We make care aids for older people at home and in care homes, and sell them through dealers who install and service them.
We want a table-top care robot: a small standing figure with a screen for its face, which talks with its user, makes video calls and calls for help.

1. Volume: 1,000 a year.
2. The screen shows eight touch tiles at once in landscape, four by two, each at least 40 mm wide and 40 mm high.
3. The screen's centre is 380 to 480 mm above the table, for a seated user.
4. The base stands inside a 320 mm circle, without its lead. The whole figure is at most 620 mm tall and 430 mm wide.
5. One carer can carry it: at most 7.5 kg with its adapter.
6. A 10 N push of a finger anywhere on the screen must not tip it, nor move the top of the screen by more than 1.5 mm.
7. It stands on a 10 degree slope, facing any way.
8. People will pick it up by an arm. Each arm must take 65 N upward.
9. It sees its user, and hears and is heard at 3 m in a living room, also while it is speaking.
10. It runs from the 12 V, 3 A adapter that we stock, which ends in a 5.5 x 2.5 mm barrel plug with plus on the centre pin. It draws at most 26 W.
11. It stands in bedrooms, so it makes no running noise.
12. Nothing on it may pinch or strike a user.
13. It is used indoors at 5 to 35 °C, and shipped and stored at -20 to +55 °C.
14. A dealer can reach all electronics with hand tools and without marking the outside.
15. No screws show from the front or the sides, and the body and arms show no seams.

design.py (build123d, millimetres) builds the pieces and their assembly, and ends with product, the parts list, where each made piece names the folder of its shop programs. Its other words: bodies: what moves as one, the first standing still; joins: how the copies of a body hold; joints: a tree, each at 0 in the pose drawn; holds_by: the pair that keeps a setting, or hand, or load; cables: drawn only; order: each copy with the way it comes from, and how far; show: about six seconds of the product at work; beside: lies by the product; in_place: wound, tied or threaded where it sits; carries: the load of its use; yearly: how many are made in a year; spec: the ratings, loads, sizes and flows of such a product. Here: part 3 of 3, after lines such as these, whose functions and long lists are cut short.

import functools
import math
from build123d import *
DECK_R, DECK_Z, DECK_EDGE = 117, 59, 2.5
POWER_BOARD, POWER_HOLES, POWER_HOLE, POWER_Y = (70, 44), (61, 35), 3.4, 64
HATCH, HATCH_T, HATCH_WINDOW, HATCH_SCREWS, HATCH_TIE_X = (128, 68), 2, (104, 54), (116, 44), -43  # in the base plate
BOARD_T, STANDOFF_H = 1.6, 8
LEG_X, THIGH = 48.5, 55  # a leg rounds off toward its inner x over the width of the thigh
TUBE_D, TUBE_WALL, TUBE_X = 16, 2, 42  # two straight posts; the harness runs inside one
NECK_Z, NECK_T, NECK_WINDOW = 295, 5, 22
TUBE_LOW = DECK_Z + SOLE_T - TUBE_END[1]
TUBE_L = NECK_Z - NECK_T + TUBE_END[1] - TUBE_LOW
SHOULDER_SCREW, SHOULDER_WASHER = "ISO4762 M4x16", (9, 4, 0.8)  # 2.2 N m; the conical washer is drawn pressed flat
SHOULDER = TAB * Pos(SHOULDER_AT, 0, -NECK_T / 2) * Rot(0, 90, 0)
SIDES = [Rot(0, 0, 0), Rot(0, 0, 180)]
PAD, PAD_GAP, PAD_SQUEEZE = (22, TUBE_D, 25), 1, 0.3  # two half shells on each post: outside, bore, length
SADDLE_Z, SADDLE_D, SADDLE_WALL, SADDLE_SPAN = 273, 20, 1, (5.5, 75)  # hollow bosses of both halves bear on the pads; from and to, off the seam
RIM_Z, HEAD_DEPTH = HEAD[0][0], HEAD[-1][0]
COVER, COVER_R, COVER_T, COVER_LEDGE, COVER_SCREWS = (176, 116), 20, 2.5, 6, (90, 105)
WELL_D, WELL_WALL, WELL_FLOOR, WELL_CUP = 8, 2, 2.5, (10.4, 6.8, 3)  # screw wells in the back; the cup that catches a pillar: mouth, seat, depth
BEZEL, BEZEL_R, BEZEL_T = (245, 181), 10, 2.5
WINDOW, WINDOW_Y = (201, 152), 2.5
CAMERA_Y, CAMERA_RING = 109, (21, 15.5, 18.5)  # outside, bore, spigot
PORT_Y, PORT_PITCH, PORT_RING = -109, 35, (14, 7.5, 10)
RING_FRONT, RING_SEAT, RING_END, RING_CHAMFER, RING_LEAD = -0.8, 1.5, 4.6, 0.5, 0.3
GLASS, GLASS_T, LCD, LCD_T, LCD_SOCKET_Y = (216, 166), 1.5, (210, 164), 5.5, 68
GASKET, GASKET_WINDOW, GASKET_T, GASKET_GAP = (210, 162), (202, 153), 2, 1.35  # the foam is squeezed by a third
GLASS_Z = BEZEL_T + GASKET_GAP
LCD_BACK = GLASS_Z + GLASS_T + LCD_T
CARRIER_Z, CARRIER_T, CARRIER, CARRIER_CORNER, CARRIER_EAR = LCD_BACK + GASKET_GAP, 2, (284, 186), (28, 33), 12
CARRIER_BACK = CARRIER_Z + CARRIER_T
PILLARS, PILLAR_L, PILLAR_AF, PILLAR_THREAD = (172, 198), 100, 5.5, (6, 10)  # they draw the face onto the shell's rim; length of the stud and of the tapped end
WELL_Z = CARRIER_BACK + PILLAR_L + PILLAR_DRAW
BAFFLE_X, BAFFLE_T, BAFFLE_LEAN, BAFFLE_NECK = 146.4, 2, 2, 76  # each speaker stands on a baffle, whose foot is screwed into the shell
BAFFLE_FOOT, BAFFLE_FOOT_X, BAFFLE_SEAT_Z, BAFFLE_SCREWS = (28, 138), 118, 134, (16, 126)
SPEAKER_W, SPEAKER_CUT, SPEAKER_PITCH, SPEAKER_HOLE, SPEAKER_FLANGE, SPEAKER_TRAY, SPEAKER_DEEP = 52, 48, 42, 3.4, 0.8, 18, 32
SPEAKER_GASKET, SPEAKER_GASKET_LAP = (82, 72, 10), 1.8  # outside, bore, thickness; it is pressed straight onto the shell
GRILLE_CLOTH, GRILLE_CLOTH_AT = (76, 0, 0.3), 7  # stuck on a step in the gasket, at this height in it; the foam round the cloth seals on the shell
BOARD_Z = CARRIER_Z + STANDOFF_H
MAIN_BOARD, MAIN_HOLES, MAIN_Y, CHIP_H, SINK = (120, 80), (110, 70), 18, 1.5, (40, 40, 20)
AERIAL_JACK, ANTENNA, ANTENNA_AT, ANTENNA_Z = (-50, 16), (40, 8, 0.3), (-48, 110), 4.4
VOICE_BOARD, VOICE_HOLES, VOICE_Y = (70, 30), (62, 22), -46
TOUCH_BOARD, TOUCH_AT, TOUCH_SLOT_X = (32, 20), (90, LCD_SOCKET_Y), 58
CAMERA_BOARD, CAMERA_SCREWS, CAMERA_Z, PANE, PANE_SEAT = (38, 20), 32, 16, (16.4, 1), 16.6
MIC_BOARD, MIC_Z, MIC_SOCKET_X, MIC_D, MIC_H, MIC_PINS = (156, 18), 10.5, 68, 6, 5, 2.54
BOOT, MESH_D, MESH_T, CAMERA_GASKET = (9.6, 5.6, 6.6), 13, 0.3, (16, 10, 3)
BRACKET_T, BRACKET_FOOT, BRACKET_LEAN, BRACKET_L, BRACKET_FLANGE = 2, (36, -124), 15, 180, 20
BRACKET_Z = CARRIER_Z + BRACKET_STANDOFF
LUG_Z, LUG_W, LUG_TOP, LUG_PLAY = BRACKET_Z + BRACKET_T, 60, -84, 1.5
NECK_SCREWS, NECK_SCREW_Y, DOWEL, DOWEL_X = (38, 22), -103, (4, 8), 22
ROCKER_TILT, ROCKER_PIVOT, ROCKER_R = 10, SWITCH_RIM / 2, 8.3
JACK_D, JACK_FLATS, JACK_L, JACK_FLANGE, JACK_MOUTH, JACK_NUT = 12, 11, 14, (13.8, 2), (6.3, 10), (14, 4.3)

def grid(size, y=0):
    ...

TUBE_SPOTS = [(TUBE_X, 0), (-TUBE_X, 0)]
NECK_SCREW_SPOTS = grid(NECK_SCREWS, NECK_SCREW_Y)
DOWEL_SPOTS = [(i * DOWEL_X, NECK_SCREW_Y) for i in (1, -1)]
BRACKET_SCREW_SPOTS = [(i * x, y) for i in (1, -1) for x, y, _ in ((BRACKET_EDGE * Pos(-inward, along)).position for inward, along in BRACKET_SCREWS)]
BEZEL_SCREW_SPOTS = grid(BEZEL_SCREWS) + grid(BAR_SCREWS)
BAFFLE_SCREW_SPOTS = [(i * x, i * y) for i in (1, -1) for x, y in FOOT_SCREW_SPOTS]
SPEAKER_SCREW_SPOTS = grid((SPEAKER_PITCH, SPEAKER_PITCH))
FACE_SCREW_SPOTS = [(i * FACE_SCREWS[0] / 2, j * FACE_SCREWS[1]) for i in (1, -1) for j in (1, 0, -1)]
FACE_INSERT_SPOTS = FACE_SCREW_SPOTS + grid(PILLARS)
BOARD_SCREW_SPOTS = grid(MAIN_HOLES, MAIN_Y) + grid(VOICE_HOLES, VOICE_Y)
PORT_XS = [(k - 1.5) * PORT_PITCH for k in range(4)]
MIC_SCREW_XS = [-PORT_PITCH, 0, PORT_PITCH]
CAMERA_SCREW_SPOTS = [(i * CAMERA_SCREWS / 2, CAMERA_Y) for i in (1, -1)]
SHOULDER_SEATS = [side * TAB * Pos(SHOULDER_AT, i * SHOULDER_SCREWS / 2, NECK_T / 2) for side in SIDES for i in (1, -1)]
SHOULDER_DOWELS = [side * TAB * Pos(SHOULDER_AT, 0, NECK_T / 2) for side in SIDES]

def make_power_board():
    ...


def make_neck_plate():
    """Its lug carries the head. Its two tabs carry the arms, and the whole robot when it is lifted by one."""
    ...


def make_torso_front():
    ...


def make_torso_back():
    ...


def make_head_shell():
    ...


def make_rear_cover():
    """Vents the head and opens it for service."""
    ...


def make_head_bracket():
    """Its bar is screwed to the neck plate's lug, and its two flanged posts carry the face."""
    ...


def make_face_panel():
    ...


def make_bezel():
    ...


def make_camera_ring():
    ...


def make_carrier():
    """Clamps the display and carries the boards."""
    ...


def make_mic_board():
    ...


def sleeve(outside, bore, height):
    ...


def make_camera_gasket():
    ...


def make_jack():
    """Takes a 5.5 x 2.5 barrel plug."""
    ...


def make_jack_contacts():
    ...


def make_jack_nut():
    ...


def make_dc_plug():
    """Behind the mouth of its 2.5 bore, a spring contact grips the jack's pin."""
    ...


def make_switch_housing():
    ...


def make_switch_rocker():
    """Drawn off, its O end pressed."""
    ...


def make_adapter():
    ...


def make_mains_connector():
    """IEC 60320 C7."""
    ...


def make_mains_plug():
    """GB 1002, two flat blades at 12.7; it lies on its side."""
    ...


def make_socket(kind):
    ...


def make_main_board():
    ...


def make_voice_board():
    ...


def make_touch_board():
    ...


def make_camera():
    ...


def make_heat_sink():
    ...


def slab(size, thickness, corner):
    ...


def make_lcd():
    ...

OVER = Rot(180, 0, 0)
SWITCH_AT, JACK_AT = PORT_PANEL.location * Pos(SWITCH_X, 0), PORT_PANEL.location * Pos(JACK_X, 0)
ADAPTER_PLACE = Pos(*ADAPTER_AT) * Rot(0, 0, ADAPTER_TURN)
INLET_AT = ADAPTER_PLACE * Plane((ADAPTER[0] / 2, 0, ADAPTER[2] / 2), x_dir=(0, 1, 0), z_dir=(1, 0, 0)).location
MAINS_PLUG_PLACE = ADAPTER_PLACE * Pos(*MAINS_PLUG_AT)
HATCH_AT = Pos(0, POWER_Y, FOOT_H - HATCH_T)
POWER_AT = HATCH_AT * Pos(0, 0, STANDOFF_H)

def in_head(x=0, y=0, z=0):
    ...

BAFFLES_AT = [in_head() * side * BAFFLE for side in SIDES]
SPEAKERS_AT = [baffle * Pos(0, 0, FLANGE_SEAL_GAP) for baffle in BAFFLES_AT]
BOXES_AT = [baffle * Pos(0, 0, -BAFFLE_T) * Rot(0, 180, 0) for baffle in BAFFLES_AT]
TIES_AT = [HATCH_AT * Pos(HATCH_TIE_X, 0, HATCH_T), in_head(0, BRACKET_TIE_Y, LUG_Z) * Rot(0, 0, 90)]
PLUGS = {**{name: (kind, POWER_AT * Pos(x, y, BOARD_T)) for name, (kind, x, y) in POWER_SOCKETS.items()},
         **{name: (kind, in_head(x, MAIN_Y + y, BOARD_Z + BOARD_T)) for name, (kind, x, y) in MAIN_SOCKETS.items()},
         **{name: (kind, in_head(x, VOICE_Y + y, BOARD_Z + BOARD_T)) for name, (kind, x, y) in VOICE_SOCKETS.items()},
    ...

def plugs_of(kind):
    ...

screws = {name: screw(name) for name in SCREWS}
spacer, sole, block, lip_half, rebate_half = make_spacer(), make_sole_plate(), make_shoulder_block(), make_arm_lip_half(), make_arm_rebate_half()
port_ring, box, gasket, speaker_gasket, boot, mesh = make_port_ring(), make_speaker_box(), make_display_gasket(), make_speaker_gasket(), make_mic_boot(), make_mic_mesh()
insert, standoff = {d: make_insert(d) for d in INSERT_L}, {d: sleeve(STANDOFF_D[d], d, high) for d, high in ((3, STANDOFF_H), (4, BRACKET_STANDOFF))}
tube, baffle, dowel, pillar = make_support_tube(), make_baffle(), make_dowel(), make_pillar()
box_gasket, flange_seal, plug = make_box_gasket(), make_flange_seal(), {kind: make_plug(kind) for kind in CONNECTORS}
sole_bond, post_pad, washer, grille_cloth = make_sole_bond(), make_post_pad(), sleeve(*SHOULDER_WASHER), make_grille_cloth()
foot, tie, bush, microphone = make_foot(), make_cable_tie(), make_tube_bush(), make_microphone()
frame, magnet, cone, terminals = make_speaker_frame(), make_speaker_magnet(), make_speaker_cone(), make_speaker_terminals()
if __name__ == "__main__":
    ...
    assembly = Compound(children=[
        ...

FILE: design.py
        *[HATCH_AT * Pos(x, y) * OVER * screws["ISO7380 M3x5"] for x, y in grid(HATCH_SCREWS)],  # Hatch screw
        *[HATCH_AT * Pos(x, y) * standoff[3] for x, y in grid(POWER_HOLES)],  # Standoff M3
        POWER_AT * make_power_board(),  # Power board-1
        *[POWER_AT * Pos(x, y, BOARD_T) * screws["ISO7045 M3x6"] for x, y in grid(POWER_HOLES)],  # Board screw
        PLUGS["J1"][1] * make_socket("inlet"),  # Inlet socket-1
        PLUGS["J2"][1] * make_socket("switch"),  # Switch socket-1
        PLUGS["J3"][1] * make_socket("power"),  # Power socket-1
        SWITCH_AT * make_switch_housing(),  # Switch housing-1
        SWITCH_AT * Pos(0, 0, ROCKER_PIVOT) * Rot(0, 2 * ROCKER_TILT, 0) * Pos(0, 0, -ROCKER_PIVOT) * make_switch_rocker(),  # Switch rocker-1
        JACK_AT * make_jack(),  # Jack-1
        JACK_AT * make_jack_contacts(),  # Jack contacts-1
        JACK_AT * make_jack_nut(),  # Jack nut-1
        JACK_AT * Pos(0, 0, JACK_FLANGE[1]) * make_dc_plug(),  # DC plug-1
        ADAPTER_PLACE * make_adapter(),  # Adapter-1
        INLET_AT * make_mains_connector(),  # Mains connector-1
        MAINS_PLUG_PLACE * make_mains_plug(),  # Mains plug-1
        *[side * Pos(LEG_X, 0, DECK_Z) * sole for side in SIDES],  # Sole plate
        *[Pos(x, y, TUBE_LOW) * tube for x, y in TUBE_SPOTS],  # Support tube
        Pos(TUBE_X, 0, TUBE_LOW) * OVER * bush,  # Tube bush-1
        Pos(TUBE_X, 0, TUBE_LOW + TUBE_L) * bush,  # Tube bush-2
        *[place * tie for place in TIES_AT],  # Cable tie
        Pos(0, 0, NECK_Z) * make_neck_plate(),  # Neck plate-1
        *[in_head(x, y, LUG_Z + NECK_T - DOWEL[1]) * dowel for x, y in DOWEL_SPOTS],  # Dowel
        *[place * Pos(0, 0, -DOWEL[1]) * dowel for place in SHOULDER_DOWELS],  # Dowel
        *[Pos(x, y, SADDLE_Z - PAD[2] / 2) * side * post_pad for side in SIDES for x, y in TUBE_SPOTS],  # Post pad
        *[side * Pos(LEG_X, 0, DECK_Z) * sole_bond for side in SIDES],  # Sole bond
        make_torso_front(),  # Torso front-1
        make_torso_back(),  # Torso back-1
        *[side * lip_half for side in SIDES],  # Arm lip half
        *[side * rebate_half for side in SIDES],  # Arm rebate half
        *[side * SHOULDER * block for side in SIDES],  # Shoulder block
        *[seat * washer for seat in SHOULDER_SEATS],  # Shoulder washer
        *[seat * Pos(0, 0, SHOULDER_WASHER[2]) * screws[SHOULDER_SCREW] for seat in SHOULDER_SEATS],  # Shoulder screw
        in_head() * make_head_shell(),  # Head shell-1

        in_head(z=BRACKET_Z) * make_head_bracket(),  # Head bracket-1
        *[in_head(x, y, BRACKET_Z) * OVER * screws["ISO7380 M5x8"] for x, y in NECK_SCREW_SPOTS],  # Neck screw
        in_head() * make_face_panel(),  # Face panel-1
        *[in_head(x, y, CARRIER_Z) * insert[3] for x, y in FACE_INSERT_SPOTS],  # Insert M3
        in_head() * make_bezel(),  # Bezel-1
        in_head(0, CAMERA_Y) * make_camera_ring(),  # Camera ring-1
        in_head(0, CAMERA_Y, RING_SEAT) * sleeve(PANE[0], 0, PANE[1]),  # Camera window-1
        in_head(0, CAMERA_Y, RING_SEAT + PANE[1]) * make_camera_gasket(),  # Camera gasket-1
        in_head(0, CAMERA_Y, CAMERA_Z) * make_camera(),  # Camera-1
        *[in_head(x, PORT_Y) * port_ring for x in PORT_XS],  # Port ring
        *[in_head(x, PORT_Y, RING_END) * mesh for x in PORT_XS],  # Microphone mesh
        *[in_head(x, PORT_Y, RING_END + MESH_T / 3) * boot for x in PORT_XS],  # Microphone boot
        *[in_head(x, PORT_Y, MIC_Z) * microphone for x in PORT_XS],  # Microphone
        in_head(0, PORT_Y, MIC_Z) * make_mic_board(),  # Microphone board-1
        PLUGS["mic board"][1] * make_socket("mic"),  # Microphone socket-1
        *[in_head(x, PORT_Y, MIC_Z + BOARD_T) * screws["TAPPING 2.2x6.5"] for x in MIC_SCREW_XS],  # Small screw
        *[in_head(x, y, CAMERA_Z + BOARD_T) * screws["TAPPING 2.2x6.5"] for x, y in CAMERA_SCREW_SPOTS],  # Small screw
        in_head(*ANTENNA_AT, ANTENNA_Z) * slab(ANTENNA[:2], ANTENNA[2], 1),  # Antenna-1
        *[in_head(0, WINDOW_Y - 1, z) * gasket for z in (BEZEL_T, LCD_BACK)],  # Display gasket
        in_head(z=GLASS_Z) * slab(GLASS, GLASS_T, 2),  # Touch glass-1
        in_head(z=GLASS_Z + GLASS_T) * make_lcd(),  # Display-1
        in_head(z=CARRIER_Z) * make_carrier(),  # Carrier-1
        *[in_head(x, y, CARRIER_BACK) * screws["ISO7045 M3x6"] for x, y in FACE_SCREW_SPOTS],  # Carrier screw
        *[in_head(x, y, CARRIER_BACK) * screws["TAPPING 2.9x9.5"] for x, y in BEZEL_SCREW_SPOTS],  # Bezel screw
        *[in_head(x, y, CARRIER_BACK) * pillar for x, y in grid(PILLARS)],  # Pillar
        *[in_head(x, y, WELL_Z + WELL_FLOOR) * screws["ISO7045 M3x8"] for x, y in grid(PILLARS)],  # Pillar screw
        *[in_head(x, y, CARRIER_Z) * standoff[3] for x, y in BOARD_SCREW_SPOTS],  # Standoff M3
        *[in_head(x, y, CARRIER_Z) * standoff[4] for x, y in BRACKET_SCREW_SPOTS],  # Standoff M4
        *[in_head(x, y, BRACKET_Z + BRACKET_T) * screws["ISO7380 M4x8"] for x, y in BRACKET_SCREW_SPOTS],  # Bracket screw
        in_head(0, MAIN_Y, BOARD_Z) * make_main_board(),  # Main board-1
        in_head(0, MAIN_Y, BOARD_Z + BOARD_T + CHIP_H) * make_heat_sink(),  # Heat sink-1
        in_head(0, VOICE_Y, BOARD_Z) * make_voice_board(),  # Voice board-1
        *[in_head(x, y, BOARD_Z + BOARD_T) * screws["ISO7045 M3x6"] for x, y in BOARD_SCREW_SPOTS],  # Board screw
        in_head(*TOUCH_AT, CARRIER_BACK) * make_touch_board(),  # Touch controller-1
        *[in_head() * side * baffle for side in SIDES],  # Baffle
        *[in_head(x, y, BAFFLE_SEAT_Z) * OVER * insert[3] for x, y in BAFFLE_SCREW_SPOTS],  # Insert M3
        *[in_head(x, y, BAFFLE_SEAT_Z - BAFFLE_T) * OVER * screws["ISO7045 M3x6"] for x, y in BAFFLE_SCREW_SPOTS],  # Baffle screw
        *[place * frame for place in SPEAKERS_AT],  # Speaker frame
        *[place * magnet for place in SPEAKERS_AT],  # Speaker magnet
        *[place * cone for place in SPEAKERS_AT],  # Speaker cone
        *[place * terminals for place in SPEAKERS_AT],  # Speaker terminals
        *[place * flange_seal for place in BAFFLES_AT],  # Flange seal
        *[place * box for place in BOXES_AT],  # Speaker box
        *[place * Pos(0, 0, GASKET_GAP - GASKET_T) * box_gasket for place in BOXES_AT],  # Box gasket
        *[place * Pos(x, y, SPEAKER_FLANGE) * screws["TAPPING 2.9x13"] for place in SPEAKERS_AT for x, y in SPEAKER_SCREW_SPOTS],  # Speaker screw
        *[place * Pos(0, 0, -SPEAKER_GASKET_LAP) * speaker_gasket for place in BAFFLES_AT],  # Speaker gasket
        *[place * Pos(0, 0, GRILLE_CLOTH_AT - SPEAKER_GASKET_LAP) * grille_cloth for place in BAFFLES_AT],  # Grille cloth
        *[place * plug["inlet"] for place in plugs_of("inlet")],  # Inlet plug
        *[place * plug["switch"] for place in plugs_of("switch")],  # Switch plug
        *[place * plug["power"] for place in plugs_of("power")],  # Power plug
        *[place * plug["speaker"] for place in plugs_of("speaker")],  # Speaker plug
        *[place * plug["echo"] for place in plugs_of("echo")],  # Echo plug
        *[place * plug["usb"] for place in plugs_of("usb")],  # USB plug
        *[place * plug["mic"] for place in plugs_of("mic")],  # Microphone plug
        *[place * plug["display"] for place in plugs_of("display")],  # Display plug
        *[in_head(x, y, HEAD_DEPTH - COVER_T) * insert[3] for x, y in grid(COVER_SCREWS)],  # Insert M3
        in_head(z=HEAD_DEPTH - COVER_T) * make_rear_cover(),  # Rear cover-1
        *[in_head(x, y, HEAD_DEPTH) * screws["ISO7045 M3x8"] for x, y in grid(COVER_SCREWS)],  # Cover screw
    ])
